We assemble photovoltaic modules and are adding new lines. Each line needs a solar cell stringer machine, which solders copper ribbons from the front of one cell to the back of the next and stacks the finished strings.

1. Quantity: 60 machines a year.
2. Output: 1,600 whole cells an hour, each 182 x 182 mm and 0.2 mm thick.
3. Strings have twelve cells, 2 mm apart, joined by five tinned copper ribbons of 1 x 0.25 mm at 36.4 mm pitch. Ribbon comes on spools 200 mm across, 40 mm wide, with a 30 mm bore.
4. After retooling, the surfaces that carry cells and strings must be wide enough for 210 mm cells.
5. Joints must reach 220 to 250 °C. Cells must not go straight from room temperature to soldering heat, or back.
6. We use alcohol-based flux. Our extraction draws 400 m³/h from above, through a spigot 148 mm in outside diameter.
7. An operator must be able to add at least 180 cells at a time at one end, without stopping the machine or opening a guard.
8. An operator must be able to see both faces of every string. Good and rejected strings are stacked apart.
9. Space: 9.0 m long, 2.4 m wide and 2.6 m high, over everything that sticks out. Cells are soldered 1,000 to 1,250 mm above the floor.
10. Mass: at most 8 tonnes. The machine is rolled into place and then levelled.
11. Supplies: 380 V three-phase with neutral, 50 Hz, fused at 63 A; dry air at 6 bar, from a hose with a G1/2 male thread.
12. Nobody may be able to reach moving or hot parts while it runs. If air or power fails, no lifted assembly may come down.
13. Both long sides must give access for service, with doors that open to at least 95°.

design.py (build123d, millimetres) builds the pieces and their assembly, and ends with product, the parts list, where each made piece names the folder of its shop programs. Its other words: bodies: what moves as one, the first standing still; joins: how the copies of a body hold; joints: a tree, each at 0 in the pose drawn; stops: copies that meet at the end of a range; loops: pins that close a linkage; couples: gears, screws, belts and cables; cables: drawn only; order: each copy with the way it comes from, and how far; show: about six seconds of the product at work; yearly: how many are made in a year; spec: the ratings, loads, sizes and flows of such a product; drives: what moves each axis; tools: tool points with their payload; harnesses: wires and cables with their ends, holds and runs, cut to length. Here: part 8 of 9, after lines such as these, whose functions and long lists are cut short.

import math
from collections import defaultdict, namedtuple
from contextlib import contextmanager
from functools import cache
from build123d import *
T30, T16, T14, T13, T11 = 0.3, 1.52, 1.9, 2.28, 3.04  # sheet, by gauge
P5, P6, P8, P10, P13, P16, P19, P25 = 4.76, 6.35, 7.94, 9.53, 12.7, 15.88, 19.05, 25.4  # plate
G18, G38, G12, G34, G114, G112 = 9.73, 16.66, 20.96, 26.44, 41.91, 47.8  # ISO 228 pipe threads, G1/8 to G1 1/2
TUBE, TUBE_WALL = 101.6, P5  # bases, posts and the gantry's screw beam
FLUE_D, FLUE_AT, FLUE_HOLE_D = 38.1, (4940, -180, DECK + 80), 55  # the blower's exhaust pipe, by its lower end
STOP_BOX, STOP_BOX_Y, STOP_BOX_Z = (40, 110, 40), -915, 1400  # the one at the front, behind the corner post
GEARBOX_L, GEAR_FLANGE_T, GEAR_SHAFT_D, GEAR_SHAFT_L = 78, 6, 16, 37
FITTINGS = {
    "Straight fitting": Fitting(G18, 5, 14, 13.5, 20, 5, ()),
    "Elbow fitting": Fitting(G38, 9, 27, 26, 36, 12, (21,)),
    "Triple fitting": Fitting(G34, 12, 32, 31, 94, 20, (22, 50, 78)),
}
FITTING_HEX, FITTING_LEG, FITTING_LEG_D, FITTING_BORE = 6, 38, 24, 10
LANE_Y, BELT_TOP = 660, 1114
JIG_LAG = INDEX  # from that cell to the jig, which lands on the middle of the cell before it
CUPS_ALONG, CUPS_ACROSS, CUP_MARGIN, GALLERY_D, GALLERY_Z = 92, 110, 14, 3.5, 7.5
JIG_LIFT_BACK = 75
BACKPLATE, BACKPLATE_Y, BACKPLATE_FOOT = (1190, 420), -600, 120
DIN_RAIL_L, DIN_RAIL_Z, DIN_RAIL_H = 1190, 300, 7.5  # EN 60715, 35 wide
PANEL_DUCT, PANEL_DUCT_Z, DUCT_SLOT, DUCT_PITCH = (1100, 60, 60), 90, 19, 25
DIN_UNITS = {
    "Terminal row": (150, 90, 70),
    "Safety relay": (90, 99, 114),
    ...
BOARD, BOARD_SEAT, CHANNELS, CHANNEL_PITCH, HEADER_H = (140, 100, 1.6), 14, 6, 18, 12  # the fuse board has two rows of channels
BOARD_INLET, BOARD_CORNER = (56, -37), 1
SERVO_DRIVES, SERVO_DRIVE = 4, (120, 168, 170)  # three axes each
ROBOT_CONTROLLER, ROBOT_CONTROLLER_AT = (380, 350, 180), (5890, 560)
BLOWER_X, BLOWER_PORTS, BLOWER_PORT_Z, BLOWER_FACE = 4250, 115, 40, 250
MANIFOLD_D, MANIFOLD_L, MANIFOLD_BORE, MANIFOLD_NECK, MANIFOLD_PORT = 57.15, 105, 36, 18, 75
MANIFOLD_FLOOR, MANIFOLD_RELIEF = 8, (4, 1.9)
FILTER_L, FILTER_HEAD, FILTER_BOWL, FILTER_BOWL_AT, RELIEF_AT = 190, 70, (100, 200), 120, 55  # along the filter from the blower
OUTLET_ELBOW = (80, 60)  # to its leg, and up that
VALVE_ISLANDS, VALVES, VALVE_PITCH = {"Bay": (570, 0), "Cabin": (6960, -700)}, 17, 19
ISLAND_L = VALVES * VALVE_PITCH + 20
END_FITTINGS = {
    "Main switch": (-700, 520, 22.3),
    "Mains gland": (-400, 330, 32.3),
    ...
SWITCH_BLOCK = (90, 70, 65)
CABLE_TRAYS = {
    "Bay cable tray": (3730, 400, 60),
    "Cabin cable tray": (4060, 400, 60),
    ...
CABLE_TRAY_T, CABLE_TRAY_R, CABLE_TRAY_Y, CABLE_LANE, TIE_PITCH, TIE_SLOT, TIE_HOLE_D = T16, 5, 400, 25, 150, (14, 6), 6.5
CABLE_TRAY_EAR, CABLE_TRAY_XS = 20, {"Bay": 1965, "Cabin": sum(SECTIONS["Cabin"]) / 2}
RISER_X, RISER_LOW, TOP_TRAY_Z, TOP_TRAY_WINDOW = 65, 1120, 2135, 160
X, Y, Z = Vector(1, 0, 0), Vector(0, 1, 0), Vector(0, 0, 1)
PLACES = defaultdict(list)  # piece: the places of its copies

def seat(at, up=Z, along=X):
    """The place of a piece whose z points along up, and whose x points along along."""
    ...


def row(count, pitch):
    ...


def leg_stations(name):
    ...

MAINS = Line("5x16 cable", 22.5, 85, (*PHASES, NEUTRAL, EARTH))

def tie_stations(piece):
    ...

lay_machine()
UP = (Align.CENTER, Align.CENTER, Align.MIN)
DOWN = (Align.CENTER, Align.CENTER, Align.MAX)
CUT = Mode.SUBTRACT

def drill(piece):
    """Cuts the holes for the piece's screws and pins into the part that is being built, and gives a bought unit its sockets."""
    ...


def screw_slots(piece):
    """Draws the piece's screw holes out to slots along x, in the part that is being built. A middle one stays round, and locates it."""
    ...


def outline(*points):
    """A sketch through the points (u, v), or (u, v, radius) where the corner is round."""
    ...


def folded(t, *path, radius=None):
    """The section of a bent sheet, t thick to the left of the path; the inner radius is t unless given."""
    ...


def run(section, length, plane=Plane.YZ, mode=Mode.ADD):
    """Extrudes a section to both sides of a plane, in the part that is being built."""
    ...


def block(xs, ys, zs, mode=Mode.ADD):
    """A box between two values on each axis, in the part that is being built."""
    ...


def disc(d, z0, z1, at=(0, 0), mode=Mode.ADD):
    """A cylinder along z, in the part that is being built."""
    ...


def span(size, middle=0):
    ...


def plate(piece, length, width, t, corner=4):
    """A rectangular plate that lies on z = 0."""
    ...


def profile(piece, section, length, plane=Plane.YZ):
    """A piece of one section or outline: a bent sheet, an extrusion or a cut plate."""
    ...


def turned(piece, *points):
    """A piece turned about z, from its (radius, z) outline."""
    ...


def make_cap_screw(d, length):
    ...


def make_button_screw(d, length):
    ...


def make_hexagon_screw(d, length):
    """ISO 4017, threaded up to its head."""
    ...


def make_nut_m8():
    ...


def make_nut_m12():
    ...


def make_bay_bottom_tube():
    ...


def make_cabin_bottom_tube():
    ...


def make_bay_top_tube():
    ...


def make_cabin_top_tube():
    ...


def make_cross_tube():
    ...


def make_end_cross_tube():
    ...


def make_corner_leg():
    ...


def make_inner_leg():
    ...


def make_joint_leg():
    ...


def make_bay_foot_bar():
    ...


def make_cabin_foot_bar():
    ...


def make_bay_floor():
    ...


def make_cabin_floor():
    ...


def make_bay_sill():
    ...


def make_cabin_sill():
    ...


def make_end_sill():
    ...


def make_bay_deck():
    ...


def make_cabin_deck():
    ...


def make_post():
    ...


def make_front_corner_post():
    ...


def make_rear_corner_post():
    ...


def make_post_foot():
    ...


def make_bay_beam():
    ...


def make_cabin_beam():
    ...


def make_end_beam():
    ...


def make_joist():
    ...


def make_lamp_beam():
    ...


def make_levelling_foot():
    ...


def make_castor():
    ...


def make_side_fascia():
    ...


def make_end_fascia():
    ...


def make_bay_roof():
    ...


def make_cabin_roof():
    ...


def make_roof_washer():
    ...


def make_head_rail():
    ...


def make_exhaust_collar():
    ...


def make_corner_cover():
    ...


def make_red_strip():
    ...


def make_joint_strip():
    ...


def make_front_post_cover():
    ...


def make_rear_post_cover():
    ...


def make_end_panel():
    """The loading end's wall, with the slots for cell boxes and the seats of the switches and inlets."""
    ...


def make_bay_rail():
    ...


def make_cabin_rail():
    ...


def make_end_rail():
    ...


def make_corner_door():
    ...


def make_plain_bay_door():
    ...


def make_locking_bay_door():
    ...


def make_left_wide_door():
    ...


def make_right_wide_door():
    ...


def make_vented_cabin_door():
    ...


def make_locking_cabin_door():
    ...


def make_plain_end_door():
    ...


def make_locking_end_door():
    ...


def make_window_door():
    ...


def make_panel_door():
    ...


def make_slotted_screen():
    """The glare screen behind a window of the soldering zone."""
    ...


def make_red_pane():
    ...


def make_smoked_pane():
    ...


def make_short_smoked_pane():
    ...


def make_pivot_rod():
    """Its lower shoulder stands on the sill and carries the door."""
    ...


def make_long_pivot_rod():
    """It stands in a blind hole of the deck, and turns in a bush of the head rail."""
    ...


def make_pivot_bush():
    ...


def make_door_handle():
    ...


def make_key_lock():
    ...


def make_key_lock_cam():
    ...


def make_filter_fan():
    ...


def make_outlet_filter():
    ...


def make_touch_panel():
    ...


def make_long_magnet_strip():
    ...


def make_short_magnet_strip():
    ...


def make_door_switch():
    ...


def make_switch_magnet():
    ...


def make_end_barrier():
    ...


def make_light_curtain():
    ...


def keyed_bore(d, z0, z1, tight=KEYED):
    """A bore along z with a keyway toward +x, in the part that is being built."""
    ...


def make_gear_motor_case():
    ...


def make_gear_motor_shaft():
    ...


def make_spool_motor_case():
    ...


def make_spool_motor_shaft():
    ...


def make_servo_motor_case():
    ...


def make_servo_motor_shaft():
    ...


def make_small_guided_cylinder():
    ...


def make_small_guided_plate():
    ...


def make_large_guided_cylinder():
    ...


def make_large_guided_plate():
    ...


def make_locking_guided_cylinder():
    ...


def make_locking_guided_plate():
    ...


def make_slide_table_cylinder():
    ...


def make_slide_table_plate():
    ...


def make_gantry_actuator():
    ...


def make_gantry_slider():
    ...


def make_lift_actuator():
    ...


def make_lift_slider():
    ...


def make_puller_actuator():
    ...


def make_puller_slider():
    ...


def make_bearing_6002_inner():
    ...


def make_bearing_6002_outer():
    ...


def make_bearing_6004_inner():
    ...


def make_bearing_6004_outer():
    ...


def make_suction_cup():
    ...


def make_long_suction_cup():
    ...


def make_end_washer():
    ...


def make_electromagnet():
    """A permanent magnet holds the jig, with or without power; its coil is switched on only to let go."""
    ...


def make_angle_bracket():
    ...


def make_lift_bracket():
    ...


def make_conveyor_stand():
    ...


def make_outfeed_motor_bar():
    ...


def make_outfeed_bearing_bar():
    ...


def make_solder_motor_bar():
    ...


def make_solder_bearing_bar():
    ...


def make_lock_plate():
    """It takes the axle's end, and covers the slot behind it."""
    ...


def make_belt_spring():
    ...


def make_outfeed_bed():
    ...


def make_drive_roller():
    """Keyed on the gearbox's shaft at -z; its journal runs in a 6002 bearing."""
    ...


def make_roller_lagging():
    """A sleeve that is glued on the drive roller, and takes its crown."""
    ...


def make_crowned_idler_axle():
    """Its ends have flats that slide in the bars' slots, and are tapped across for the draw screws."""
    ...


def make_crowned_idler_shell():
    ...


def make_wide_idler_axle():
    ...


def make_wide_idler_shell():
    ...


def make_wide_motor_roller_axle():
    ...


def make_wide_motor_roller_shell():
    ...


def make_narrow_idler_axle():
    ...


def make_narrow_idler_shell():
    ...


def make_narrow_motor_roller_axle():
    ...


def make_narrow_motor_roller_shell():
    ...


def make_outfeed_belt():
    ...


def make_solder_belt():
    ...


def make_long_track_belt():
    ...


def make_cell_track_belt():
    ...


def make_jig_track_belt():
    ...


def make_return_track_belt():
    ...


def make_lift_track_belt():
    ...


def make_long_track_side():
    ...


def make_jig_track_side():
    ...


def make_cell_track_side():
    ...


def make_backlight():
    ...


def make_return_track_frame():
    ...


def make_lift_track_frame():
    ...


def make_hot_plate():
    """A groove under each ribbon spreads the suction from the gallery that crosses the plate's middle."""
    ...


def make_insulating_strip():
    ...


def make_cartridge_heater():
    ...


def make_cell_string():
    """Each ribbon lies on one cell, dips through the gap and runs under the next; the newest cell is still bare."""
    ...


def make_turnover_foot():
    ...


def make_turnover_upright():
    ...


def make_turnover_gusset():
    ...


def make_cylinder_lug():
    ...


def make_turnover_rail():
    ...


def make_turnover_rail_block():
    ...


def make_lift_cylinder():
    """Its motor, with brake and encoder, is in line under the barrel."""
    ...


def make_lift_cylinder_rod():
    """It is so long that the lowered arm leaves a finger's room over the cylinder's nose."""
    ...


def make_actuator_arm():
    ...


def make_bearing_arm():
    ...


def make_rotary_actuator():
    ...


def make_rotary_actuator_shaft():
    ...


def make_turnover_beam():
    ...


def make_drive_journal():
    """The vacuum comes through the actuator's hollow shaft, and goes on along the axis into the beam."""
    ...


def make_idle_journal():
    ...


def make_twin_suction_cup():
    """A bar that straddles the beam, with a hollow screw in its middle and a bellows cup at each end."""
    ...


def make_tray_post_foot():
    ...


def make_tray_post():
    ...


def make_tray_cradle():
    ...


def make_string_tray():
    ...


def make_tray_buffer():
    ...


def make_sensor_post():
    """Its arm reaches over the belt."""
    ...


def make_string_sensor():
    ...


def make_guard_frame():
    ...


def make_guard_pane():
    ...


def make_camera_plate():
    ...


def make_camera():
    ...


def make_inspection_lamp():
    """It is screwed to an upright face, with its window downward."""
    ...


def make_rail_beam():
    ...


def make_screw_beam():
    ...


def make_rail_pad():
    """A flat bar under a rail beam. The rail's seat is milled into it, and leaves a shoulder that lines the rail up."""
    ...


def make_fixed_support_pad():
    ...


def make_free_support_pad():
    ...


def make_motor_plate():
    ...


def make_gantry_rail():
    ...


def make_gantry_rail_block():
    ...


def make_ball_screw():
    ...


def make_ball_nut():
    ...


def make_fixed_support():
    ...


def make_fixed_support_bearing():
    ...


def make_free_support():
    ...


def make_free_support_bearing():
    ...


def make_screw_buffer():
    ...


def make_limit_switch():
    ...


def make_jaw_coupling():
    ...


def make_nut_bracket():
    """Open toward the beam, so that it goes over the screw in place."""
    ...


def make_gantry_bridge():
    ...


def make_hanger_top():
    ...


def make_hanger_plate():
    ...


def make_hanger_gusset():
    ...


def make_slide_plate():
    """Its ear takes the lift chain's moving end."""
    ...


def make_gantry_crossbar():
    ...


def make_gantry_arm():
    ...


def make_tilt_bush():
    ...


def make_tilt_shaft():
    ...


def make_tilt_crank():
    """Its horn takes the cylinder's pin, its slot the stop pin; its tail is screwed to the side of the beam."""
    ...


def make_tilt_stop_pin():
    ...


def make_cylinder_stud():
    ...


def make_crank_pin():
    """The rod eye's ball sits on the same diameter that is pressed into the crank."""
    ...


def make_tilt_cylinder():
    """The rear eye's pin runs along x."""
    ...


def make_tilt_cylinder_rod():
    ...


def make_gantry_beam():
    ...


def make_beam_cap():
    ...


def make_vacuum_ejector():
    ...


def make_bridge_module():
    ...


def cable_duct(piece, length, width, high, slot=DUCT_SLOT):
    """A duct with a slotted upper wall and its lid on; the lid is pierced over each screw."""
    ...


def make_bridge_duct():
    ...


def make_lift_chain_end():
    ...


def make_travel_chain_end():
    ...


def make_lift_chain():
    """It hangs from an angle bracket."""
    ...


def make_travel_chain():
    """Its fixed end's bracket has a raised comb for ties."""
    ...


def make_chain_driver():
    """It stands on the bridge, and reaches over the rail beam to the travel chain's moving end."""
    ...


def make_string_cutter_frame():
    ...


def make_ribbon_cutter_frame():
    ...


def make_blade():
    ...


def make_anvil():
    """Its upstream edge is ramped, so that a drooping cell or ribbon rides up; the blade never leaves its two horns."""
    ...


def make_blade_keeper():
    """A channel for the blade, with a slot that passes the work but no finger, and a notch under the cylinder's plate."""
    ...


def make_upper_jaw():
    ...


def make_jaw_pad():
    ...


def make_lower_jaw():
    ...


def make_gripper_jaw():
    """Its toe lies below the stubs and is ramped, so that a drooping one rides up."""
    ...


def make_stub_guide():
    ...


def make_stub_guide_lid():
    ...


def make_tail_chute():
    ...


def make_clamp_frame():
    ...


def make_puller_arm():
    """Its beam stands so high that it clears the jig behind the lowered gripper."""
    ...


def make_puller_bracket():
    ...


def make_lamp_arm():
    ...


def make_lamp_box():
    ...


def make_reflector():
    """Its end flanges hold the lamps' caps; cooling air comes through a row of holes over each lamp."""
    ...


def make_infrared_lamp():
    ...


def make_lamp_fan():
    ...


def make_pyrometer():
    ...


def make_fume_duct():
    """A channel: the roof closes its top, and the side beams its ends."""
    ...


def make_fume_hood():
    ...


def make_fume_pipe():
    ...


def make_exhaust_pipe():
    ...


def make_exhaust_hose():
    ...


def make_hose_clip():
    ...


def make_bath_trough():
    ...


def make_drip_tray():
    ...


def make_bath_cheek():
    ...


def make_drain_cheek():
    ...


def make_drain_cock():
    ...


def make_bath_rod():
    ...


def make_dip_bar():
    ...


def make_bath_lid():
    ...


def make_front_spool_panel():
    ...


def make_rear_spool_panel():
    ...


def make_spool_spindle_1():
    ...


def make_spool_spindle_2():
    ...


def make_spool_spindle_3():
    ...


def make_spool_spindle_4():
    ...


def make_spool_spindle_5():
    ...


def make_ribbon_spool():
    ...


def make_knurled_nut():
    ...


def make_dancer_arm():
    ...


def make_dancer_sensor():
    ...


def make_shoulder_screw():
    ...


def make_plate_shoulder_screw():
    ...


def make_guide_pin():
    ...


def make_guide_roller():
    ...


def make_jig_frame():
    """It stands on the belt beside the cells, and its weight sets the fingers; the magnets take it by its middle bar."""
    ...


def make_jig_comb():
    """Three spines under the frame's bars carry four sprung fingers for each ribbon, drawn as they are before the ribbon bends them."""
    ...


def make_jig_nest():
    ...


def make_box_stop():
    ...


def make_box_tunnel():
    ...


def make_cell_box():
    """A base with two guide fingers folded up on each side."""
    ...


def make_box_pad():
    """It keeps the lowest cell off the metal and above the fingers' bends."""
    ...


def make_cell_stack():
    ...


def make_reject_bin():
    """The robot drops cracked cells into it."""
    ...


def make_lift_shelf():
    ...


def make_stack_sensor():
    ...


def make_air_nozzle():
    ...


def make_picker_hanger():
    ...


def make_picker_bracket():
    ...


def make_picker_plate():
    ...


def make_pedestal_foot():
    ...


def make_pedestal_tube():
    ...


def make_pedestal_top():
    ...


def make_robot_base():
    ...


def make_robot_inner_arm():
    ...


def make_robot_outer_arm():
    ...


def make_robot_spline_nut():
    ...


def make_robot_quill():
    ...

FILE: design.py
def make_robot_head():
    x, y = CUPS_ALONG / 2 + CUP_MARGIN, CUPS_ACROSS / 2 + CUP_MARGIN
    half = [(x, y, 10), (-x, y, 10), (-x - 20, 22, 10), (-JIG_LAG - 20, 22, 10)]
    with BuildPart() as head:
        with BuildSketch():
            add(outline(*half, *[(p[0], -p[1], p[2]) for p in half[::-1]]))
        extrude(amount=P13, dir=Z)
        drill("Robot head")
    return head.part


def make_motor_shelf():
    back = -JIG_LIFT_BACK - 21
    with BuildPart() as shelf:
        with BuildSketch():
            add(outline((back, -55, 4), (40, -40, 8), (40, 40, 8), (back, 55, 4)))
        extrude(amount=P13, dir=Z)
        drill("Motor shelf")
    return shelf.part


def make_jig_arm():
    with BuildPart() as arm:
        with BuildSketch():
            add(outline((-28, -30, 20), (LANE_Y + 18, -18, 12), (LANE_Y + 18, 18, 12), (-28, 30, 20)))
        extrude(amount=P16, dir=Z)
        keyed_bore(GEAR_SHAFT_D, 0, P16)
        drill("Jig arm")
    return arm.part


# ---- Electrics and air
def backplate(piece):
    length, high = BACKPLATE
    return profile(piece, folded(T11, (high, -25), (high, 0), (0, 0), (0, -BACKPLATE_FOOT), radius=4), length)


def make_power_backplate():
    return backplate("Power backplate")


def make_drive_backplate():
    return backplate("Drive backplate")


def make_panel_duct():
    return cable_duct("Panel duct", *PANEL_DUCT)


def make_top_hat_rail():
    half = [(13.5, 0), (13.5, DIN_RAIL_H - 1), (17.5, DIN_RAIL_H - 1), (17.5, DIN_RAIL_H), (12.5, DIN_RAIL_H), (12.5, 1)]
    with BuildPart() as rail:
        run(outline(*half, *[(-y, z) for y, z in half[::-1]]), DIN_RAIL_L)
        screw_slots("Top hat rail")
        drill("Top hat rail")
    return rail.part


def din_unit(piece):
    """A housing that clips over the rail's flanges, with terminal shoulders above and below its front."""
    width, high, deep = DIN_UNITS[piece]
    with BuildPart() as unit:
        block(span(width), span(high), (-5, 0.7 * deep - 5))
        block(span(width), span((0.75 if piece == "Heater regulator" else 0.55) * high), (0, deep - 5))
        block(span(width), span(33.8), (-5, 0), CUT)
        block(span(width), span(35.1), (-1.05, 0), CUT)
        drill(piece)
    return unit.part


def make_earth_stud():
    return make_cap_screw(6, 10)


def make_end_stop():
    return din_unit("End stop")


def make_board_holder():
    """The board lies on a ledge, behind a catch on each long side."""
    (width, high, deep), (length, wide, t) = DIN_UNITS["Board holder"], BOARD
    with BuildPart() as holder:
        add(din_unit("Board holder"))
        block(span(width), span(high), (0, deep - 5))
        block(span(length - 3), span(wide - 4), (6, deep), CUT)
        block(span(length + 0.2), span(wide + 0.2), (BOARD_SEAT, BOARD_SEAT + t + 0.05), CUT)
        block(span(length + 0.2), span(wide - 1), (BOARD_SEAT, deep), CUT)
    return holder.part


def make_fuse_board():
    return plate("Fuse board", *BOARD, BOARD_CORNER)


def make_main_breaker():
    return din_unit("Main breaker")


def make_branch_breakers():
    return din_unit("Branch breakers")


def make_contactor():
    return din_unit("Contactor")


def make_power_supply():
    return din_unit("Power supply")


def make_safety_relay():
    return din_unit("Safety relay")


def make_controller():
    return din_unit("Controller")


def make_heater_regulator():
    return din_unit("Heater regulator")


def make_terminal_row():
    return din_unit("Terminal row")


def make_servo_drive():
    width, high, deep = SERVO_DRIVE
    with BuildPart() as unit:
        Box(width, high, 4, align=UP)
        Box(width, high - 26, deep, align=UP)
        drill("Servo drive")
    return unit.part


def make_robot_controller():
    with BuildPart() as unit:
        Box(*ROBOT_CONTROLLER, align=UP)
        Box(ROBOT_CONTROLLER[0] + 48, 200, 3, align=UP)
        drill("Robot controller")
    return unit.part


def make_suction_blower():
    with BuildPart() as blower:
        for d, y0, y1 in ((286, 0, 85), (156, 85, 294)):  # ring housing and motor
            with Locations((0, (y0 + y1) / 2, 154)):
                Cylinder(d / 2, y1 - y0, rotation=(90, 0, 0))
        block(span(190), (60, BLOWER_FACE), (3, 84))  # silencers
        block(span(255), (100, 240), (0, 3))
        block(span(90), (150, 240), (220, 275))  # terminal box
        with Locations([(x, BLOWER_FACE, BLOWER_PORT_Z) for x in row(2, BLOWER_PORTS)]):
            Cylinder(G112 / 2, 2 * MANIFOLD_NECK + 8, rotation=(90, 0, 0), mode=CUT)
        drill("Suction blower")
    return blower.part


def make_suction_filter():
    """In line along z, with its stud in the blower; its bowl stands along x, and the relief valve's port is on its clean side."""
    bowl_d, bowl_h = FILTER_BOWL
    with BuildPart() as unit:
        Box(FILTER_HEAD, FILTER_HEAD, FILTER_L, align=UP)
        chamfer(unit.edges().filter_by(Axis.Z), 8)
        disc(G112, -MANIFOLD_NECK, 0)
        with Locations(seat((FILTER_HEAD / 2 - 8, 0, FILTER_BOWL_AT), X, Y)):
            Cylinder(bowl_d / 2, bowl_h, align=UP)
        fillet(unit.edges().sort_by(Axis.X)[-1], 15)
        disc(MANIFOLD_BORE, -MANIFOLD_NECK, FILTER_L, mode=CUT)
        disc(G112, FILTER_L - MANIFOLD_NECK - 4, FILTER_L, mode=CUT)
        with Locations(seat((0, 0, RELIEF_AT), -Y)):
            Cylinder(G114 / 2, FILTER_HEAD / 2, align=DOWN, mode=CUT)
    return unit.part


def pipe_stud(thread, length, flats):
    """A pipe thread below z = 0 and its hexagon above, in the part that is being built."""
    with BuildSketch() as hexagon:
        RegularPolygon(flats / 2, 6, major_radius=False)
    extrude(hexagon.sketch, amount=14)
    disc(thread, -length, 0)


def make_relief_valve():
    with BuildPart() as unit:
        pipe_stud(G114, 14, 50)
        disc(48, 0, 120)
        with Locations((0, 0, 95)):
            with PolarLocations(24, 8):
                Box(8, 8, 30, mode=CUT)  # air slots
        disc(32, -14, 30, mode=CUT)
    return unit.part


def make_outlet_elbow():
    reach, leg = OUTLET_ELBOW
    with BuildPart() as elbow:
        pipe_stud(G112, MANIFOLD_NECK, 55)
        with BuildLine(Plane.XZ) as way:
            FilletPolyline((0, -MANIFOLD_NECK), (0, reach), (leg, reach), radius=25)
        for d, mode in ((FLUE_D, Mode.ADD), (FLUE_D - 5, CUT)):
            with BuildSketch(Plane.XY.offset(-MANIFOLD_NECK)):
                Circle(d / 2)
            sweep(path=way.wire(), mode=mode)
    return elbow.part

def fitting(piece):
    kind = FITTINGS[piece]
    with BuildPart() as part:
        with BuildSketch():
            RegularPolygon(kind.flats / 2, 6, major_radius=False)
        extrude(amount=FITTING_HEX)
        disc(kind.thread, -kind.stud, 0)
        disc(kind.body, FITTING_HEX, kind.length)
        for z in kind.legs:
            with Locations(seat((0, 0, z), X, Y)):
                Cylinder(FITTING_LEG_D / 2, FITTING_LEG, align=UP)
        disc(kind.bore, -kind.stud, kind.length - 5, mode=CUT)
        drill(piece)
    return part.part


def make_straight_fitting():
    return fitting("Straight fitting")


def make_elbow_fitting():
    return fitting("Elbow fitting")


def make_triple_fitting():
    return fitting("Triple fitting")


def make_suction_manifold():
    """It screws into the filter's G1 1/2 inlet, and has a G3/4 port for each lane."""
    r, bore, crest, floor, (wide, deep) = MANIFOLD_D / 2, MANIFOLD_BORE / 2, G112 / 2, MANIFOLD_L - MANIFOLD_FLOOR, MANIFOLD_RELIEF
    neck = [(bore, -MANIFOLD_NECK), (crest - 1.5, -MANIFOLD_NECK), (crest, 1.5 - MANIFOLD_NECK), (crest, -wide), (crest - deep, -wide), (crest - deep, 0)]
    return turned("Suction manifold", *neck, (r, 0), (r, MANIFOLD_L - 1), (r - 1, MANIFOLD_L), (0, MANIFOLD_L), (0, floor), (bore, floor))


def cable_tray(piece, window=0, ears=()):
    """A folded trough along x, with slots for ties. ears: where its rims are folded out, to be welded to what crosses it."""
    length, width, deep = CABLE_TRAYS[piece]
    rim = deep - CABLE_TRAY_T
    side = [(width / 2, 0), *([(width / 2, rim), (width / 2 + CABLE_TRAY_EAR, rim)] if ears else [(width / 2, deep)])]
    with BuildPart() as tray:
        run(folded(CABLE_TRAY_T, *[(-y, z) for y, z in side[::-1]], *side, radius=CABLE_TRAY_R), length)
        for x0, x1 in zip(ears, ears[1:]):
            block((x0 + TUBE / 2, x1 - TUBE / 2), (-width, width), (rim - CABLE_TRAY_R - 4, deep), CUT)
        with GridLocations(TIE_PITCH, CABLE_LANE, len(tie_stations(piece)), width // CABLE_LANE):
            Box(*TIE_SLOT, 4 * CABLE_TRAY_T, mode=CUT)
        if window:
            with BuildSketch(Plane.XY.shift_origin((length / 2, 0, 0))):
                RectangleRounded(2 * window, width - 20, 10)
            extrude(amount=CABLE_TRAY_T, mode=CUT)
    return tray.part


def make_bay_cable_tray():
    return cable_tray("Bay cable tray", ears=[x - CABLE_TRAY_XS["Bay"] for x in leg_stations("Bay")])


def make_cabin_cable_tray():
    return cable_tray("Cabin cable tray", ears=sorted([0, *(x - CABLE_TRAY_XS["Cabin"] for x in leg_stations("Cabin"))]))


def make_cross_cable_tray():
    return cable_tray("Cross cable tray")


def make_riser_cable_tray():
    return cable_tray("Riser cable tray")


def make_top_cable_tray():
    return cable_tray("Top cable tray", TOP_TRAY_WINDOW)


def make_roof_cable_tray():
    return cable_tray("Roof cable tray")


def make_valve_island():
    with BuildPart() as island:
        Box(ISLAND_L + 48, 60, 3, align=UP)
        Box(ISLAND_L, 100, 30, align=UP)
        with Locations((0, 0, 30)):
            with GridLocations(VALVE_PITCH, 1, VALVES, 1):
                Box(17, 92, 40, align=UP)
        drill("Valve island")
    return island.part


def make_air_service_unit():
    with BuildPart() as unit:
        block(span(30), span(104), (0, 10))
        block(span(14), span(40), (10, 20))
        block(span(154), span(70), (15, 85))
        for x, d, y0, y1 in ((-42, 56, -147, -35), (-42, 46, 35, 100), (42, 40, 35, 90)):  # bowl, knob and solenoid
            with Locations((x, (y0 + y1) / 2, 50)):
                Cylinder(d / 2, y1 - y0, rotation=(90, 0, 0))
        drill("Air service unit")
    return unit.part


def panel_neck(piece, length):
    disc(END_FITTINGS[piece][2], -length, 0)


def make_main_switch():
    with BuildPart() as switch:
        panel_neck("Main switch", 40)
        Box(90, 90, 6, align=UP)
        disc(66, 6, 16)
        block(span(14), span(66), (16, 34))
    return switch.part


def make_main_switch_block():
    with BuildPart() as contacts:
        Box(*SWITCH_BLOCK, align=UP)
        disc(END_FITTINGS["Main switch"][2], 0, 40, mode=CUT)
        drill("Main switch block")
    return contacts.part


def bulkhead(piece, flats, bore, proud):
    with BuildPart() as part:
        panel_neck(piece, 16)
        with BuildSketch():
            RegularPolygon(flats / 2, 6, major_radius=False)
        extrude(amount=proud)
        disc(bore, -16, proud, mode=CUT)
    return part.part


def make_mains_gland():
    return bulkhead("Mains gland", 41, MAINS.d, 30)


def make_air_inlet():
    with BuildPart() as inlet:
        add(bulkhead("Air inlet", 32, 7.8, 16))
        disc(G12, 2, 16, mode=CUT)
    return inlet.part


def make_stop_button():
    with BuildPart() as button:
        disc(40, 16, 34)
        fillet(button.edges().sort_by(Axis.Z)[-1], 6)
        disc(29.5, 0, 16)
        panel_neck("Stop button", 40)
        drill("Stop button")
    return button.part


def make_stop_box():
    with BuildPart() as box:
        Box(*STOP_BOX, align=UP)
        fillet(box.edges().filter_by(Axis.Z), 5)
        disc(29.5, STOP_BOX[2], STOP_BOX[2] + 10)
        disc(38, STOP_BOX[2] + 10, STOP_BOX[2] + 26)
        fillet(box.edges().sort_by(Axis.Z)[-1], 6)
        drill("Stop box")
    return box.part


def make_signal_lamp():
    with BuildPart() as lamp:
        disc(70, 0, 34)
        fillet(lamp.edges().sort_by(Axis.Z)[-1], 20)
        panel_neck("Signal lamp", 25)
        drill("Signal lamp")
    return lamp.part


def copies(piece, shape):
    return [place * shape for place in PLACES[piece]]


if __name__ == "__main__":
    assembly = Compound(
        children=[
            *copies("Nut M12", make_nut_m12()),  # Nut M12
            *copies("Bay bottom tube", make_bay_bottom_tube()),  # Bay bottom tube
            *copies("Cabin bottom tube", make_cabin_bottom_tube()),  # Cabin bottom tube
            *copies("Bay top tube", make_bay_top_tube()),  # Bay top tube
            *copies("Cabin top tube", make_cabin_top_tube()),  # Cabin top tube
            *copies("Cross tube", make_cross_tube()),  # Cross tube
            *copies("End cross tube", make_end_cross_tube()),  # End cross tube
            *copies("Corner leg", make_corner_leg()),  # Corner leg
            *copies("Inner leg", make_inner_leg()),  # Inner leg
            *copies("Joint leg", make_joint_leg()),  # Joint leg
            *copies("Bay foot bar", make_bay_foot_bar()),  # Bay foot bar
            *copies("Cabin foot bar", make_cabin_foot_bar()),  # Cabin foot bar
            *copies("Bay floor", make_bay_floor()),  # Bay floor
            *copies("Cabin floor", make_cabin_floor()),  # Cabin floor
            *copies("Bay sill", make_bay_sill()),  # Bay sill
            *copies("Cabin sill", make_cabin_sill()),  # Cabin sill
            *copies("End sill", make_end_sill()),  # End sill
            *copies("Bay deck", make_bay_deck()),  # Bay deck
            *copies("Cabin deck", make_cabin_deck()),  # Cabin deck
            *copies("Post", make_post()),  # Post
            *copies("Front corner post", make_front_corner_post()),  # Front corner post
            *copies("Rear corner post", make_rear_corner_post()),  # Rear corner post
            *copies("Post foot", make_post_foot()),  # Post foot
            *copies("Bay beam", make_bay_beam()),  # Bay beam
            *copies("Cabin beam", make_cabin_beam()),  # Cabin beam
            *copies("End beam", make_end_beam()),  # End beam
            *copies("Joist", make_joist()),  # Joist
            *copies("Lamp beam", make_lamp_beam()),  # Lamp beam
            *copies("Levelling foot", make_levelling_foot()),  # Levelling foot
            *copies("Castor", make_castor()),  # Castor
            *copies("Side fascia", make_side_fascia()),  # Side fascia
            *copies("End fascia", make_end_fascia()),  # End fascia
            *copies("Bay roof", make_bay_roof()),  # Bay roof
            *copies("Roof washer", make_roof_washer()),  # Roof washer
            *copies("Cabin roof", make_cabin_roof()),  # Cabin roof
            *copies("Head rail", make_head_rail()),  # Head rail
            *copies("Exhaust collar", make_exhaust_collar()),  # Exhaust collar
            *copies("Corner cover", make_corner_cover()),  # Corner cover
            *copies("Red strip", make_red_strip()),  # Red strip
            *copies("Joint strip", make_joint_strip()),  # Joint strip
            *copies("Front post cover", make_front_post_cover()),  # Front post cover
            *copies("Rear post cover", make_rear_post_cover()),  # Rear post cover
            *copies("End panel", make_end_panel()),  # End panel
            *copies("Bay rail", make_bay_rail()),  # Bay rail
            *copies("Cabin rail", make_cabin_rail()),  # Cabin rail
            *copies("End rail", make_end_rail()),  # End rail
            *copies("Corner door", make_corner_door()),  # Corner door
            *copies("Plain bay door", make_plain_bay_door()),  # Plain bay door
            *copies("Locking bay door", make_locking_bay_door()),  # Locking bay door
            *copies("Left wide door", make_left_wide_door()),  # Left wide door
            *copies("Right wide door", make_right_wide_door()),  # Right wide door
            *copies("Vented cabin door", make_vented_cabin_door()),  # Vented cabin door
            *copies("Locking cabin door", make_locking_cabin_door()),  # Locking cabin door
            *copies("Plain end door", make_plain_end_door()),  # Plain end door
            *copies("Locking end door", make_locking_end_door()),  # Locking end door
            *copies("Window door", make_window_door()),  # Window door
            *copies("Panel door", make_panel_door()),  # Panel door
            *copies("Slotted screen", make_slotted_screen()),  # Slotted screen
            *copies("Red pane", make_red_pane()),  # Red pane
            *copies("Smoked pane", make_smoked_pane()),  # Smoked pane
            *copies("Short smoked pane", make_short_smoked_pane()),  # Short smoked pane
            *copies("Pivot rod", make_pivot_rod()),  # Pivot rod
            *copies("Door handle", make_door_handle()),  # Door handle
            *copies("Key lock", make_key_lock()),  # Key lock
            *copies("Key lock cam", make_key_lock_cam()),  # Key lock cam
            *copies("Filter fan", make_filter_fan()),  # Filter fan
            *copies("Outlet filter", make_outlet_filter()),  # Outlet filter
            *copies("Touch panel", make_touch_panel()),  # Touch panel
            *copies("Long magnet strip", make_long_magnet_strip()),  # Long magnet strip
            *copies("Short magnet strip", make_short_magnet_strip()),  # Short magnet strip
            *copies("Door switch", make_door_switch()),  # Door switch
            *copies("Switch magnet", make_switch_magnet()),  # Switch magnet
            *copies("End barrier", make_end_barrier()),  # End barrier
            *copies("Light curtain", make_light_curtain()),  # Light curtain
            *copies("Gear motor case", make_gear_motor_case()),  # Gear motor case
            *copies("Gear motor shaft", make_gear_motor_shaft()),  # Gear motor shaft
            *copies("Spool motor case", make_spool_motor_case()),  # Spool motor case
            *copies("Spool motor shaft", make_spool_motor_shaft()),  # Spool motor shaft
            *copies("Servo motor case", make_servo_motor_case()),  # Servo motor case
            *copies("Servo motor shaft", make_servo_motor_shaft()),  # Servo motor shaft
            *copies("Small guided cylinder", make_small_guided_cylinder()),  # Small guided cylinder
            *copies("Small guided plate", make_small_guided_plate()),  # Small guided plate
            *copies("Large guided cylinder", make_large_guided_cylinder()),  # Large guided cylinder
            *copies("Large guided plate", make_large_guided_plate()),  # Large guided plate
            *copies("Locking guided cylinder", make_locking_guided_cylinder()),  # Locking guided cylinder
            *copies("Locking guided plate", make_locking_guided_plate()),  # Locking guided plate
            *copies("Slide table cylinder", make_slide_table_cylinder()),  # Slide table cylinder
            *copies("Slide table plate", make_slide_table_plate()),  # Slide table plate
            *copies("Gantry actuator", make_gantry_actuator()),  # Gantry actuator
            *copies("Gantry slider", make_gantry_slider()),  # Gantry slider
            *copies("Lift actuator", make_lift_actuator()),  # Lift actuator
            *copies("Lift slider", make_lift_slider()),  # Lift slider
            *copies("Puller actuator", make_puller_actuator()),  # Puller actuator
            *copies("Puller slider", make_puller_slider()),  # Puller slider
            *copies("Bearing 6002 inner", make_bearing_6002_inner()),  # Bearing 6002 inner
            *copies("Bearing 6002 outer", make_bearing_6002_outer()),  # Bearing 6002 outer
            *copies("Bearing 6004 inner", make_bearing_6004_inner()),  # Bearing 6004 inner
            *copies("Bearing 6004 outer", make_bearing_6004_outer()),  # Bearing 6004 outer
            *copies("Suction cup", make_suction_cup()),  # Suction cup
            *copies("Long suction cup", make_long_suction_cup()),  # Long suction cup
            *copies("End washer", make_end_washer()),  # End washer
            *copies("Electromagnet", make_electromagnet()),  # Electromagnet
            *copies("Angle bracket", make_angle_bracket()),  # Angle bracket
            *copies("Lift bracket", make_lift_bracket()),  # Lift bracket
            *copies("Conveyor stand", make_conveyor_stand()),  # Conveyor stand
            *copies("Outfeed motor bar", make_outfeed_motor_bar()),  # Outfeed motor bar
            *copies("Outfeed bearing bar", make_outfeed_bearing_bar()),  # Outfeed bearing bar
            *copies("Solder motor bar", make_solder_motor_bar()),  # Solder motor bar
            *copies("Solder bearing bar", make_solder_bearing_bar()),  # Solder bearing bar
            *copies("Outfeed bed", make_outfeed_bed()),  # Outfeed bed
            *copies("Drive roller", make_drive_roller()),  # Drive roller
            *copies("Roller lagging", make_roller_lagging()),  # Roller lagging
            *copies("Crowned idler axle", make_crowned_idler_axle()),  # Crowned idler axle
            *copies("Crowned idler shell", make_crowned_idler_shell()),  # Crowned idler shell
            *copies("Lock plate", make_lock_plate()),  # Lock plate
            *copies("Belt spring", make_belt_spring()),  # Belt spring
            *copies("Wide idler axle", make_wide_idler_axle()),  # Wide idler axle
            *copies("Wide idler shell", make_wide_idler_shell()),  # Wide idler shell
            *copies("Wide motor roller axle", make_wide_motor_roller_axle()),  # Wide motor roller axle
            *copies("Wide motor roller shell", make_wide_motor_roller_shell()),  # Wide motor roller shell
            *copies("Narrow idler axle", make_narrow_idler_axle()),  # Narrow idler axle
            *copies("Narrow idler shell", make_narrow_idler_shell()),  # Narrow idler shell
            *copies("Narrow motor roller axle", make_narrow_motor_roller_axle()),  # Narrow motor roller axle
            *copies("Narrow motor roller shell", make_narrow_motor_roller_shell()),  # Narrow motor roller shell
            *copies("Outfeed belt", make_outfeed_belt()),  # Outfeed belt
            *copies("Solder belt", make_solder_belt()),  # Solder belt
            *copies("Long track belt", make_long_track_belt()),  # Long track belt
            *copies("Cell track belt", make_cell_track_belt()),  # Cell track belt
            *copies("Return track belt", make_return_track_belt()),  # Return track belt
            *copies("Lift track belt", make_lift_track_belt()),  # Lift track belt
            *copies("Long track side", make_long_track_side()),  # Long track side
            *copies("Cell track side", make_cell_track_side()),  # Cell track side
            *copies("Backlight", make_backlight()),  # Backlight
            *copies("Return track frame", make_return_track_frame()),  # Return track frame
            *copies("Lift track frame", make_lift_track_frame()),  # Lift track frame
            *copies("Hot plate", make_hot_plate()),  # Hot plate
            *copies("Insulating strip", make_insulating_strip()),  # Insulating strip
            *copies("Cartridge heater", make_cartridge_heater()),  # Cartridge heater
            *copies("Cell string", make_cell_string()),  # Cell string
            *copies("Turnover foot", make_turnover_foot()),  # Turnover foot
            *copies("Turnover upright", make_turnover_upright()),  # Turnover upright
            *copies("Turnover gusset", make_turnover_gusset()),  # Turnover gusset
            *copies("Cylinder lug", make_cylinder_lug()),  # Cylinder lug
            *copies("Turnover rail", make_turnover_rail()),  # Turnover rail
            *copies("Turnover rail block", make_turnover_rail_block()),  # Turnover rail block
            *copies("Lift cylinder", make_lift_cylinder()),  # Lift cylinder
            *copies("Lift cylinder rod", make_lift_cylinder_rod()),  # Lift cylinder rod
            *copies("Actuator arm", make_actuator_arm()),  # Actuator arm
            *copies("Bearing arm", make_bearing_arm()),  # Bearing arm
            *copies("Rotary actuator", make_rotary_actuator()),  # Rotary actuator
            *copies("Rotary actuator shaft", make_rotary_actuator_shaft()),  # Rotary actuator shaft
            *copies("Turnover beam", make_turnover_beam()),  # Turnover beam
            *copies("Drive journal", make_drive_journal()),  # Drive journal
            *copies("Idle journal", make_idle_journal()),  # Idle journal
            *copies("Twin suction cup", make_twin_suction_cup()),  # Twin suction cup
            *copies("Tray post foot", make_tray_post_foot()),  # Tray post foot
            *copies("Tray post", make_tray_post()),  # Tray post
            *copies("Tray cradle", make_tray_cradle()),  # Tray cradle
            *copies("String tray", make_string_tray()),  # String tray
            *copies("Tray buffer", make_tray_buffer()),  # Tray buffer
            *copies("Sensor post", make_sensor_post()),  # Sensor post
            *copies("String sensor", make_string_sensor()),  # String sensor
            *copies("Guard frame", make_guard_frame()),  # Guard frame
            *copies("Guard pane", make_guard_pane()),  # Guard pane
            *copies("Camera plate", make_camera_plate()),  # Camera plate
            *copies("Camera", make_camera()),  # Camera
            *copies("Inspection lamp", make_inspection_lamp()),  # Inspection lamp
            *copies("Rail beam", make_rail_beam()),  # Rail beam
            *copies("Screw beam", make_screw_beam()),  # Screw beam
            *copies("Rail pad", make_rail_pad()),  # Rail pad
            *copies("Fixed support pad", make_fixed_support_pad()),  # Fixed support pad
            *copies("Free support pad", make_free_support_pad()),  # Free support pad
            *copies("Motor plate", make_motor_plate()),  # Motor plate
            *copies("Gantry rail", make_gantry_rail()),  # Gantry rail
            *copies("Gantry rail block", make_gantry_rail_block()),  # Gantry rail block
            *copies("Ball screw", make_ball_screw()),  # Ball screw
            *copies("Ball nut", make_ball_nut()),  # Ball nut
            *copies("Fixed support", make_fixed_support()),  # Fixed support
            *copies("Fixed support bearing", make_fixed_support_bearing()),  # Fixed support bearing
            *copies("Free support", make_free_support()),  # Free support
            *copies("Free support bearing", make_free_support_bearing()),  # Free support bearing
            *copies("Jaw coupling", make_jaw_coupling()),  # Jaw coupling
            *copies("Screw buffer", make_screw_buffer()),  # Screw buffer
            *copies("Limit switch", make_limit_switch()),  # Limit switch
            *copies("Nut bracket", make_nut_bracket()),  # Nut bracket
            *copies("Gantry bridge", make_gantry_bridge()),  # Gantry bridge
            *copies("Hanger top", make_hanger_top()),  # Hanger top
            *copies("Hanger plate", make_hanger_plate()),  # Hanger plate
            *copies("Hanger gusset", make_hanger_gusset()),  # Hanger gusset
            *copies("Slide plate", make_slide_plate()),  # Slide plate
            *copies("Gantry crossbar", make_gantry_crossbar()),  # Gantry crossbar
            *copies("Gantry arm", make_gantry_arm()),  # Gantry arm
            *copies("Tilt bush", make_tilt_bush()),  # Tilt bush
            *copies("Tilt shaft", make_tilt_shaft()),  # Tilt shaft
            *copies("Tilt crank", make_tilt_crank()),  # Tilt crank
            *copies("Tilt stop pin", make_tilt_stop_pin()),  # Tilt stop pin
            *copies("Cylinder stud", make_cylinder_stud()),  # Cylinder stud
            *copies("Crank pin", make_crank_pin()),  # Crank pin
            *copies("Tilt cylinder", make_tilt_cylinder()),  # Tilt cylinder
            *copies("Tilt cylinder rod", make_tilt_cylinder_rod()),  # Tilt cylinder rod
            *copies("Gantry beam", make_gantry_beam()),  # Gantry beam
            *copies("Beam cap", make_beam_cap()),  # Beam cap
            *copies("Vacuum ejector", make_vacuum_ejector()),  # Vacuum ejector
            *copies("Bridge module", make_bridge_module()),  # Bridge module
            *copies("Bridge duct", make_bridge_duct()),  # Bridge duct
            *copies("Lift chain", make_lift_chain()),  # Lift chain
            *copies("Travel chain", make_travel_chain()),  # Travel chain
            *copies("String cutter frame", make_string_cutter_frame()),  # String cutter frame
            *copies("Ribbon cutter frame", make_ribbon_cutter_frame()),  # Ribbon cutter frame
            *copies("Blade", make_blade()),  # Blade
            *copies("Anvil", make_anvil()),  # Anvil
            *copies("Blade keeper", make_blade_keeper()),  # Blade keeper
            *copies("Upper jaw", make_upper_jaw()),  # Upper jaw
            *copies("Jaw pad", make_jaw_pad()),  # Jaw pad
            *copies("Lower jaw", make_lower_jaw()),  # Lower jaw
            *copies("Gripper jaw", make_gripper_jaw()),  # Gripper jaw
            *copies("Stub guide", make_stub_guide()),  # Stub guide
            *copies("Stub guide lid", make_stub_guide_lid()),  # Stub guide lid
            *copies("Tail chute", make_tail_chute()),  # Tail chute
            *copies("Clamp frame", make_clamp_frame()),  # Clamp frame
            *copies("Puller arm", make_puller_arm()),  # Puller arm
            *copies("Puller bracket", make_puller_bracket()),  # Puller bracket
            *copies("Lamp arm", make_lamp_arm()),  # Lamp arm
            *copies("Lamp box", make_lamp_box()),  # Lamp box
            *copies("Reflector", make_reflector()),  # Reflector
            *copies("Infrared lamp", make_infrared_lamp()),  # Infrared lamp
            *copies("Lamp fan", make_lamp_fan()),  # Lamp fan
            *copies("Pyrometer", make_pyrometer()),  # Pyrometer
            *copies("Fume duct", make_fume_duct()),  # Fume duct
            *copies("Fume pipe", make_fume_pipe()),  # Fume pipe
            *copies("Exhaust pipe", make_exhaust_pipe()),  # Exhaust pipe
            *copies("Exhaust hose", make_exhaust_hose()),  # Exhaust hose
            *copies("Hose clip", make_hose_clip()),  # Hose clip
            *copies("Fume hood", make_fume_hood()),  # Fume hood
            *copies("Bath trough", make_bath_trough()),  # Bath trough
            *copies("Bath cheek", make_bath_cheek()),  # Bath cheek
            *copies("Drain cheek", make_drain_cheek()),  # Drain cheek
            *copies("Drip tray", make_drip_tray()),  # Drip tray
            *copies("Drain cock", make_drain_cock()),  # Drain cock
            *copies("Bath rod", make_bath_rod()),  # Bath rod
            *copies("Dip bar", make_dip_bar()),  # Dip bar
            *copies("Bath lid", make_bath_lid()),  # Bath lid
            *copies("Front spool panel", make_front_spool_panel()),  # Front spool panel
            *copies("Rear spool panel", make_rear_spool_panel()),  # Rear spool panel
            *copies("Spool spindle 1", make_spool_spindle_1()),  # Spool spindle 1
            *copies("Spool spindle 2", make_spool_spindle_2()),  # Spool spindle 2
            *copies("Spool spindle 3", make_spool_spindle_3()),  # Spool spindle 3
            *copies("Spool spindle 4", make_spool_spindle_4()),  # Spool spindle 4
            *copies("Spool spindle 5", make_spool_spindle_5()),  # Spool spindle 5
            *copies("Ribbon spool", make_ribbon_spool()),  # Ribbon spool
            *copies("Knurled nut", make_knurled_nut()),  # Knurled nut
            *copies("Dancer arm", make_dancer_arm()),  # Dancer arm
            *copies("Shoulder screw", make_shoulder_screw()),  # Shoulder screw
            *copies("Plate shoulder screw", make_plate_shoulder_screw()),  # Plate shoulder screw
            *copies("Guide pin", make_guide_pin()),  # Guide pin
            *copies("Guide roller", make_guide_roller()),  # Guide roller
            *copies("Jig frame", make_jig_frame()),  # Jig frame
            *copies("Jig comb", make_jig_comb()),  # Jig comb
            *copies("Jig nest", make_jig_nest()),  # Jig nest
            *copies("Jig track side", make_jig_track_side()),  # Jig track side
            *copies("Jig track belt", make_jig_track_belt()),  # Jig track belt
            *copies("Cell box", make_cell_box()),  # Cell box
            *copies("Box pad", make_box_pad()),  # Box pad
            *copies("Box stop", make_box_stop()),  # Box stop
            *copies("Box tunnel", make_box_tunnel()),  # Box tunnel
            *copies("Cell stack", make_cell_stack()),  # Cell stack
            *copies("Reject bin", make_reject_bin()),  # Reject bin
            *copies("Lift shelf", make_lift_shelf()),  # Lift shelf
            *copies("Stack sensor", make_stack_sensor()),  # Stack sensor
            *copies("Air nozzle", make_air_nozzle()),  # Air nozzle
            *copies("Picker hanger", make_picker_hanger()),  # Picker hanger
            *copies("Picker bracket", make_picker_bracket()),  # Picker bracket
            *copies("Picker plate", make_picker_plate()),  # Picker plate
            *copies("Pedestal foot", make_pedestal_foot()),  # Pedestal foot
            *copies("Pedestal tube", make_pedestal_tube()),  # Pedestal tube
            *copies("Pedestal top", make_pedestal_top()),  # Pedestal top
            *copies("Robot base", make_robot_base()),  # Robot base
            *copies("Robot inner arm", make_robot_inner_arm()),  # Robot inner arm
            *copies("Robot outer arm", make_robot_outer_arm()),  # Robot outer arm
            *copies("Robot spline nut", make_robot_spline_nut()),  # Robot spline nut
            *copies("Robot quill", make_robot_quill()),  # Robot quill
            *copies("Robot head", make_robot_head()),  # Robot head
            *copies("Motor shelf", make_motor_shelf()),  # Motor shelf
            *copies("Jig arm", make_jig_arm()),  # Jig arm
            *copies("Power backplate", make_power_backplate()),  # Power backplate
            *copies("Drive backplate", make_drive_backplate()),  # Drive backplate
            *copies("Panel duct", make_panel_duct()),  # Panel duct
            *copies("Top hat rail", make_top_hat_rail()),  # Top hat rail
            *copies("Main breaker", make_main_breaker()),  # Main breaker
            *copies("Branch breakers", make_branch_breakers()),  # Branch breakers
            *copies("Contactor", make_contactor()),  # Contactor
            *copies("Power supply", make_power_supply()),  # Power supply
            *copies("Safety relay", make_safety_relay()),  # Safety relay
            *copies("Controller", make_controller()),  # Controller
            *copies("Heater regulator", make_heater_regulator()),  # Heater regulator
            *copies("Terminal row", make_terminal_row()),  # Terminal row
            *copies("Servo drive", make_servo_drive()),  # Servo drive
            *copies("Robot controller", make_robot_controller()),  # Robot controller
            *copies("Suction blower", make_suction_blower()),  # Suction blower
            *copies("Suction filter", make_suction_filter()),  # Suction filter
            *copies("Relief valve", make_relief_valve()),  # Relief valve
            *copies("Outlet elbow", make_outlet_elbow()),  # Outlet elbow
            *copies("Valve island", make_valve_island()),  # Valve island
            *copies("Air service unit", make_air_service_unit()),  # Air service unit
            *copies("Main switch", make_main_switch()),  # Main switch
            *copies("Mains gland", make_mains_gland()),  # Mains gland
            *copies("Air inlet", make_air_inlet()),  # Air inlet
            *copies("Stop button", make_stop_button()),  # Stop button
            *copies("Stop box", make_stop_box()),  # Stop box
            *copies("Signal lamp", make_signal_lamp()),  # Signal lamp
            *copies("Bay cable tray", make_bay_cable_tray()),  # Bay cable tray
            *copies("Cabin cable tray", make_cabin_cable_tray()),  # Cabin cable tray
            *copies("Cross cable tray", make_cross_cable_tray()),  # Cross cable tray
            *copies("End stop", make_end_stop()),  # End stop
            *copies("Board holder", make_board_holder()),  # Board holder
            *copies("Fuse board", make_fuse_board()),  # Fuse board
            *copies("Suction manifold", make_suction_manifold()),  # Suction manifold
            *copies("Straight fitting", make_straight_fitting()),  # Straight fitting
            *copies("Elbow fitting", make_elbow_fitting()),  # Elbow fitting
            *copies("Triple fitting", make_triple_fitting()),  # Triple fitting
            *copies("Earth stud", make_earth_stud()),  # Earth stud
            *copies("Nut M8", make_nut_m8()),  # Nut M8
            *copies("Roof cable tray", make_roof_cable_tray()),  # Roof cable tray
            *copies("Chain driver", make_chain_driver()),  # Chain driver
            *copies("Top cable tray", make_top_cable_tray()),  # Top cable tray
            *copies("Riser cable tray", make_riser_cable_tray()),  # Riser cable tray
            *copies("Main switch block", make_main_switch_block()),  # Main switch block
            *copies("Dancer sensor", make_dancer_sensor()),  # Dancer sensor
            *copies("Lift chain end", make_lift_chain_end()),  # Lift chain end
            *copies("Travel chain end", make_travel_chain_end()),  # Travel chain end
            *copies("Long pivot rod", make_long_pivot_rod()),  # Long pivot rod
            *copies("Pivot bush", make_pivot_bush()),  # Pivot bush
            *copies("Button screw M4x6", make_button_screw(4, 6)),  # Button screw M4x6
            *copies("Button screw M5x10", make_button_screw(5, 10)),  # Button screw M5x10
            *copies("Button screw M5x12", make_button_screw(5, 12)),  # Button screw M5x12
            *copies("Button screw M6x12", make_button_screw(6, 12)),  # Button screw M6x12
            *copies("Cap screw M4x10", make_cap_screw(4, 10)),  # Cap screw M4x10
            *copies("Cap screw M4x12", make_cap_screw(4, 12)),  # Cap screw M4x12
            *copies("Cap screw M4x16", make_cap_screw(4, 16)),  # Cap screw M4x16
            *copies("Cap screw M4x20", make_cap_screw(4, 20)),  # Cap screw M4x20
            *copies("Cap screw M4x35", make_cap_screw(4, 35)),  # Cap screw M4x35
            *copies("Cap screw M5x10", make_cap_screw(5, 10)),  # Cap screw M5x10
            *copies("Cap screw M5x12", make_cap_screw(5, 12)),  # Cap screw M5x12
            *copies("Cap screw M5x16", make_cap_screw(5, 16)),  # Cap screw M5x16
            *copies("Cap screw M5x20", make_cap_screw(5, 20)),  # Cap screw M5x20
            *copies("Cap screw M5x25", make_cap_screw(5, 25)),  # Cap screw M5x25
            *copies("Cap screw M5x30", make_cap_screw(5, 30)),  # Cap screw M5x30
            *copies("Cap screw M5x35", make_cap_screw(5, 35)),  # Cap screw M5x35
            *copies("Cap screw M5x45", make_cap_screw(5, 45)),  # Cap screw M5x45
            *copies("Cap screw M6x12", make_cap_screw(6, 12)),  # Cap screw M6x12
            *copies("Cap screw M6x16", make_cap_screw(6, 16)),  # Cap screw M6x16
            *copies("Cap screw M6x20", make_cap_screw(6, 20)),  # Cap screw M6x20
            *copies("Cap screw M6x25", make_cap_screw(6, 25)),  # Cap screw M6x25
            *copies("Cap screw M6x30", make_cap_screw(6, 30)),  # Cap screw M6x30
            *copies("Cap screw M6x50", make_cap_screw(6, 50)),  # Cap screw M6x50
            *copies("Cap screw M8x16", make_cap_screw(8, 16)),  # Cap screw M8x16
            *copies("Cap screw M8x25", make_cap_screw(8, 25)),  # Cap screw M8x25
            *copies("Cap screw M8x30", make_cap_screw(8, 30)),  # Cap screw M8x30
            *copies("Cap screw M8x35", make_cap_screw(8, 35)),  # Cap screw M8x35
            *copies("Cap screw M8x60", make_cap_screw(8, 60)),  # Cap screw M8x60
            *copies("Cap screw M10x20", make_cap_screw(10, 20)),  # Cap screw M10x20
            *copies("Cap screw M10x30", make_cap_screw(10, 30)),  # Cap screw M10x30
            *copies("Cap screw M10x35", make_cap_screw(10, 35)),  # Cap screw M10x35
            *copies("Cap screw M12x25", make_cap_screw(12, 25)),  # Cap screw M12x25

            *copies("Hexagon screw M6x60", make_hexagon_screw(6, 60)),  # Hexagon screw M6x60
            *copies("Hexagon screw M6x80", make_hexagon_screw(6, 80)),  # Hexagon screw M6x80
        ]
    )

# ======== Product
STEEL, SHEET, GALVANISED, STAINLESS = "mild steel S235", "steel DC01", "galvanised steel DX51D", "stainless steel 304"
ALUMINIUM, EXTRUDED = "aluminium 6061-T6", "aluminium 6063-T6"
WHITE, RED, BLACK, GREY = "#f4f4f2 paint", "#c42026 paint", "#2e2e30 paint", "#b9bbbd paint"
ANODISED, GRILLE_GREY = "aluminium", "#85878a plastic"
GEAR_MOTOR = "AC servo motor 60 flange, 0.4 kW, 3000 rpm, with planetary gearbox 60, ratio 10"
SPOOL_MOTOR = "brushless servo motor 24 V 100 W, 3000 rpm, with built-in driver and planetary gearbox 60, ratio 15"
SERVO_MOTOR = "servo motor 60 square, 230 V 400 W, 1.27 N m, with absolute encoder"
SMALL_CYLINDER = "guided air cylinder 20 x 10, with two end switches on one lead, 188 N at 6 bar"
LARGE_CYLINDER = "guided air cylinder 32 x 50, with two end switches on one lead, 480 N at 6 bar"
LOCKING_CYLINDER = "guided air cylinder 32 x 50, with spring-applied rod lock and two end switches on one lead, 480 N at 6 bar"
KEY_LOCK = "quarter-turn cam lock 19, grip 50, with key and clamp clip"
SLIDE_TABLE = "air slide table, twin cylinder 25 x 30, ball guide, rod lock, two end switches, 450 N at 6 bar"
GANTRY_SCREW_ACTUATOR = "ball screw actuator 60 x 200, lead 10, with folded 0.4 kW brake servo motor"
LIFT_SCREW_ACTUATOR = "ball screw actuator 60 x 200, lead 10, with 0.4 kW brake servo motor"
PULLER_SCREW_ACTUATOR = "ball screw actuator 60 x 500, lead 20, with 0.4 kW servo motor"
CROWNED_IDLER = "crowned conveyor roller 60, 236 between frames, axle 15 with flats 12, cross-tapped M6"
WIDE_IDLER = "conveyor roller 60, 236 between frames, tapped M8"
NARROW_IDLER = "conveyor roller 60, 126 between frames, tapped M8"
WIDE_MOTOR_ROLLER = "drum motor 60, 236 between frames, 24 V 35 W, 2 N m"
NARROW_MOTOR_ROLLER = "drum motor 60, 126 between frames, 24 V 35 W, 2 N m"
TURNOVER_RAIL = "profile rail and carriage 15, standard, 160 long, 11.4 kN"
GANTRY_RAIL = "profile rail and carriage 20, long, 1470 long, 21.2 kN"
LIFT_CYLINDER = "electric ball screw cylinder 25 x 70, rod extended 20, swivel stud M8, servo motor 24 V 60 W with brake and built-in IO-Link driver, 295 N"
TILT_CYLINDER = "round air cylinder 25 x 125 with rod eye, magnetic piston, 295 N at 6 bar"
ROTARY_ACTUATOR = "pneumatic rotary actuator, twin rack, 180 degrees, with buffers, two end switches and air feed through its shaft, 7 N m at 6 bar"
BALL_SCREW = "ball screw and nut 25 x 25, thread 1450 long, 16.6 kN"
FIXED_SUPPORT = "screw end block with paired angular contact bearings, bore 20, axis 34 high"
FREE_SUPPORT = "screw end block with floating ball bearing, bore 20, axis 34 high"
SMALL_CHAIN = "drag chain 18 x 37 inside, R 48, travel 180, on an angle bracket"
LARGE_CHAIN = "drag chain 25 x 57 inside, R 75, travel 1320"
MAIN_SWITCH = "lockable isolator switch 3-pole 63 A, with neutral and earth terminals, centre fixing with clamp ring"
ROBOT = "SCARA robot with servo motors and strain wave gears, reach 800, stroke 200, 10 kg"


def made(material, finish, folder=None, **more):
    return {"folder": folder, "material": material, "finish": finish, **more}


def bought(name, material, finish, grams, *threads, **more):
    return {"bought": name, "material": material, "finish": finish, "grams": grams, "threads": list(threads), **more}
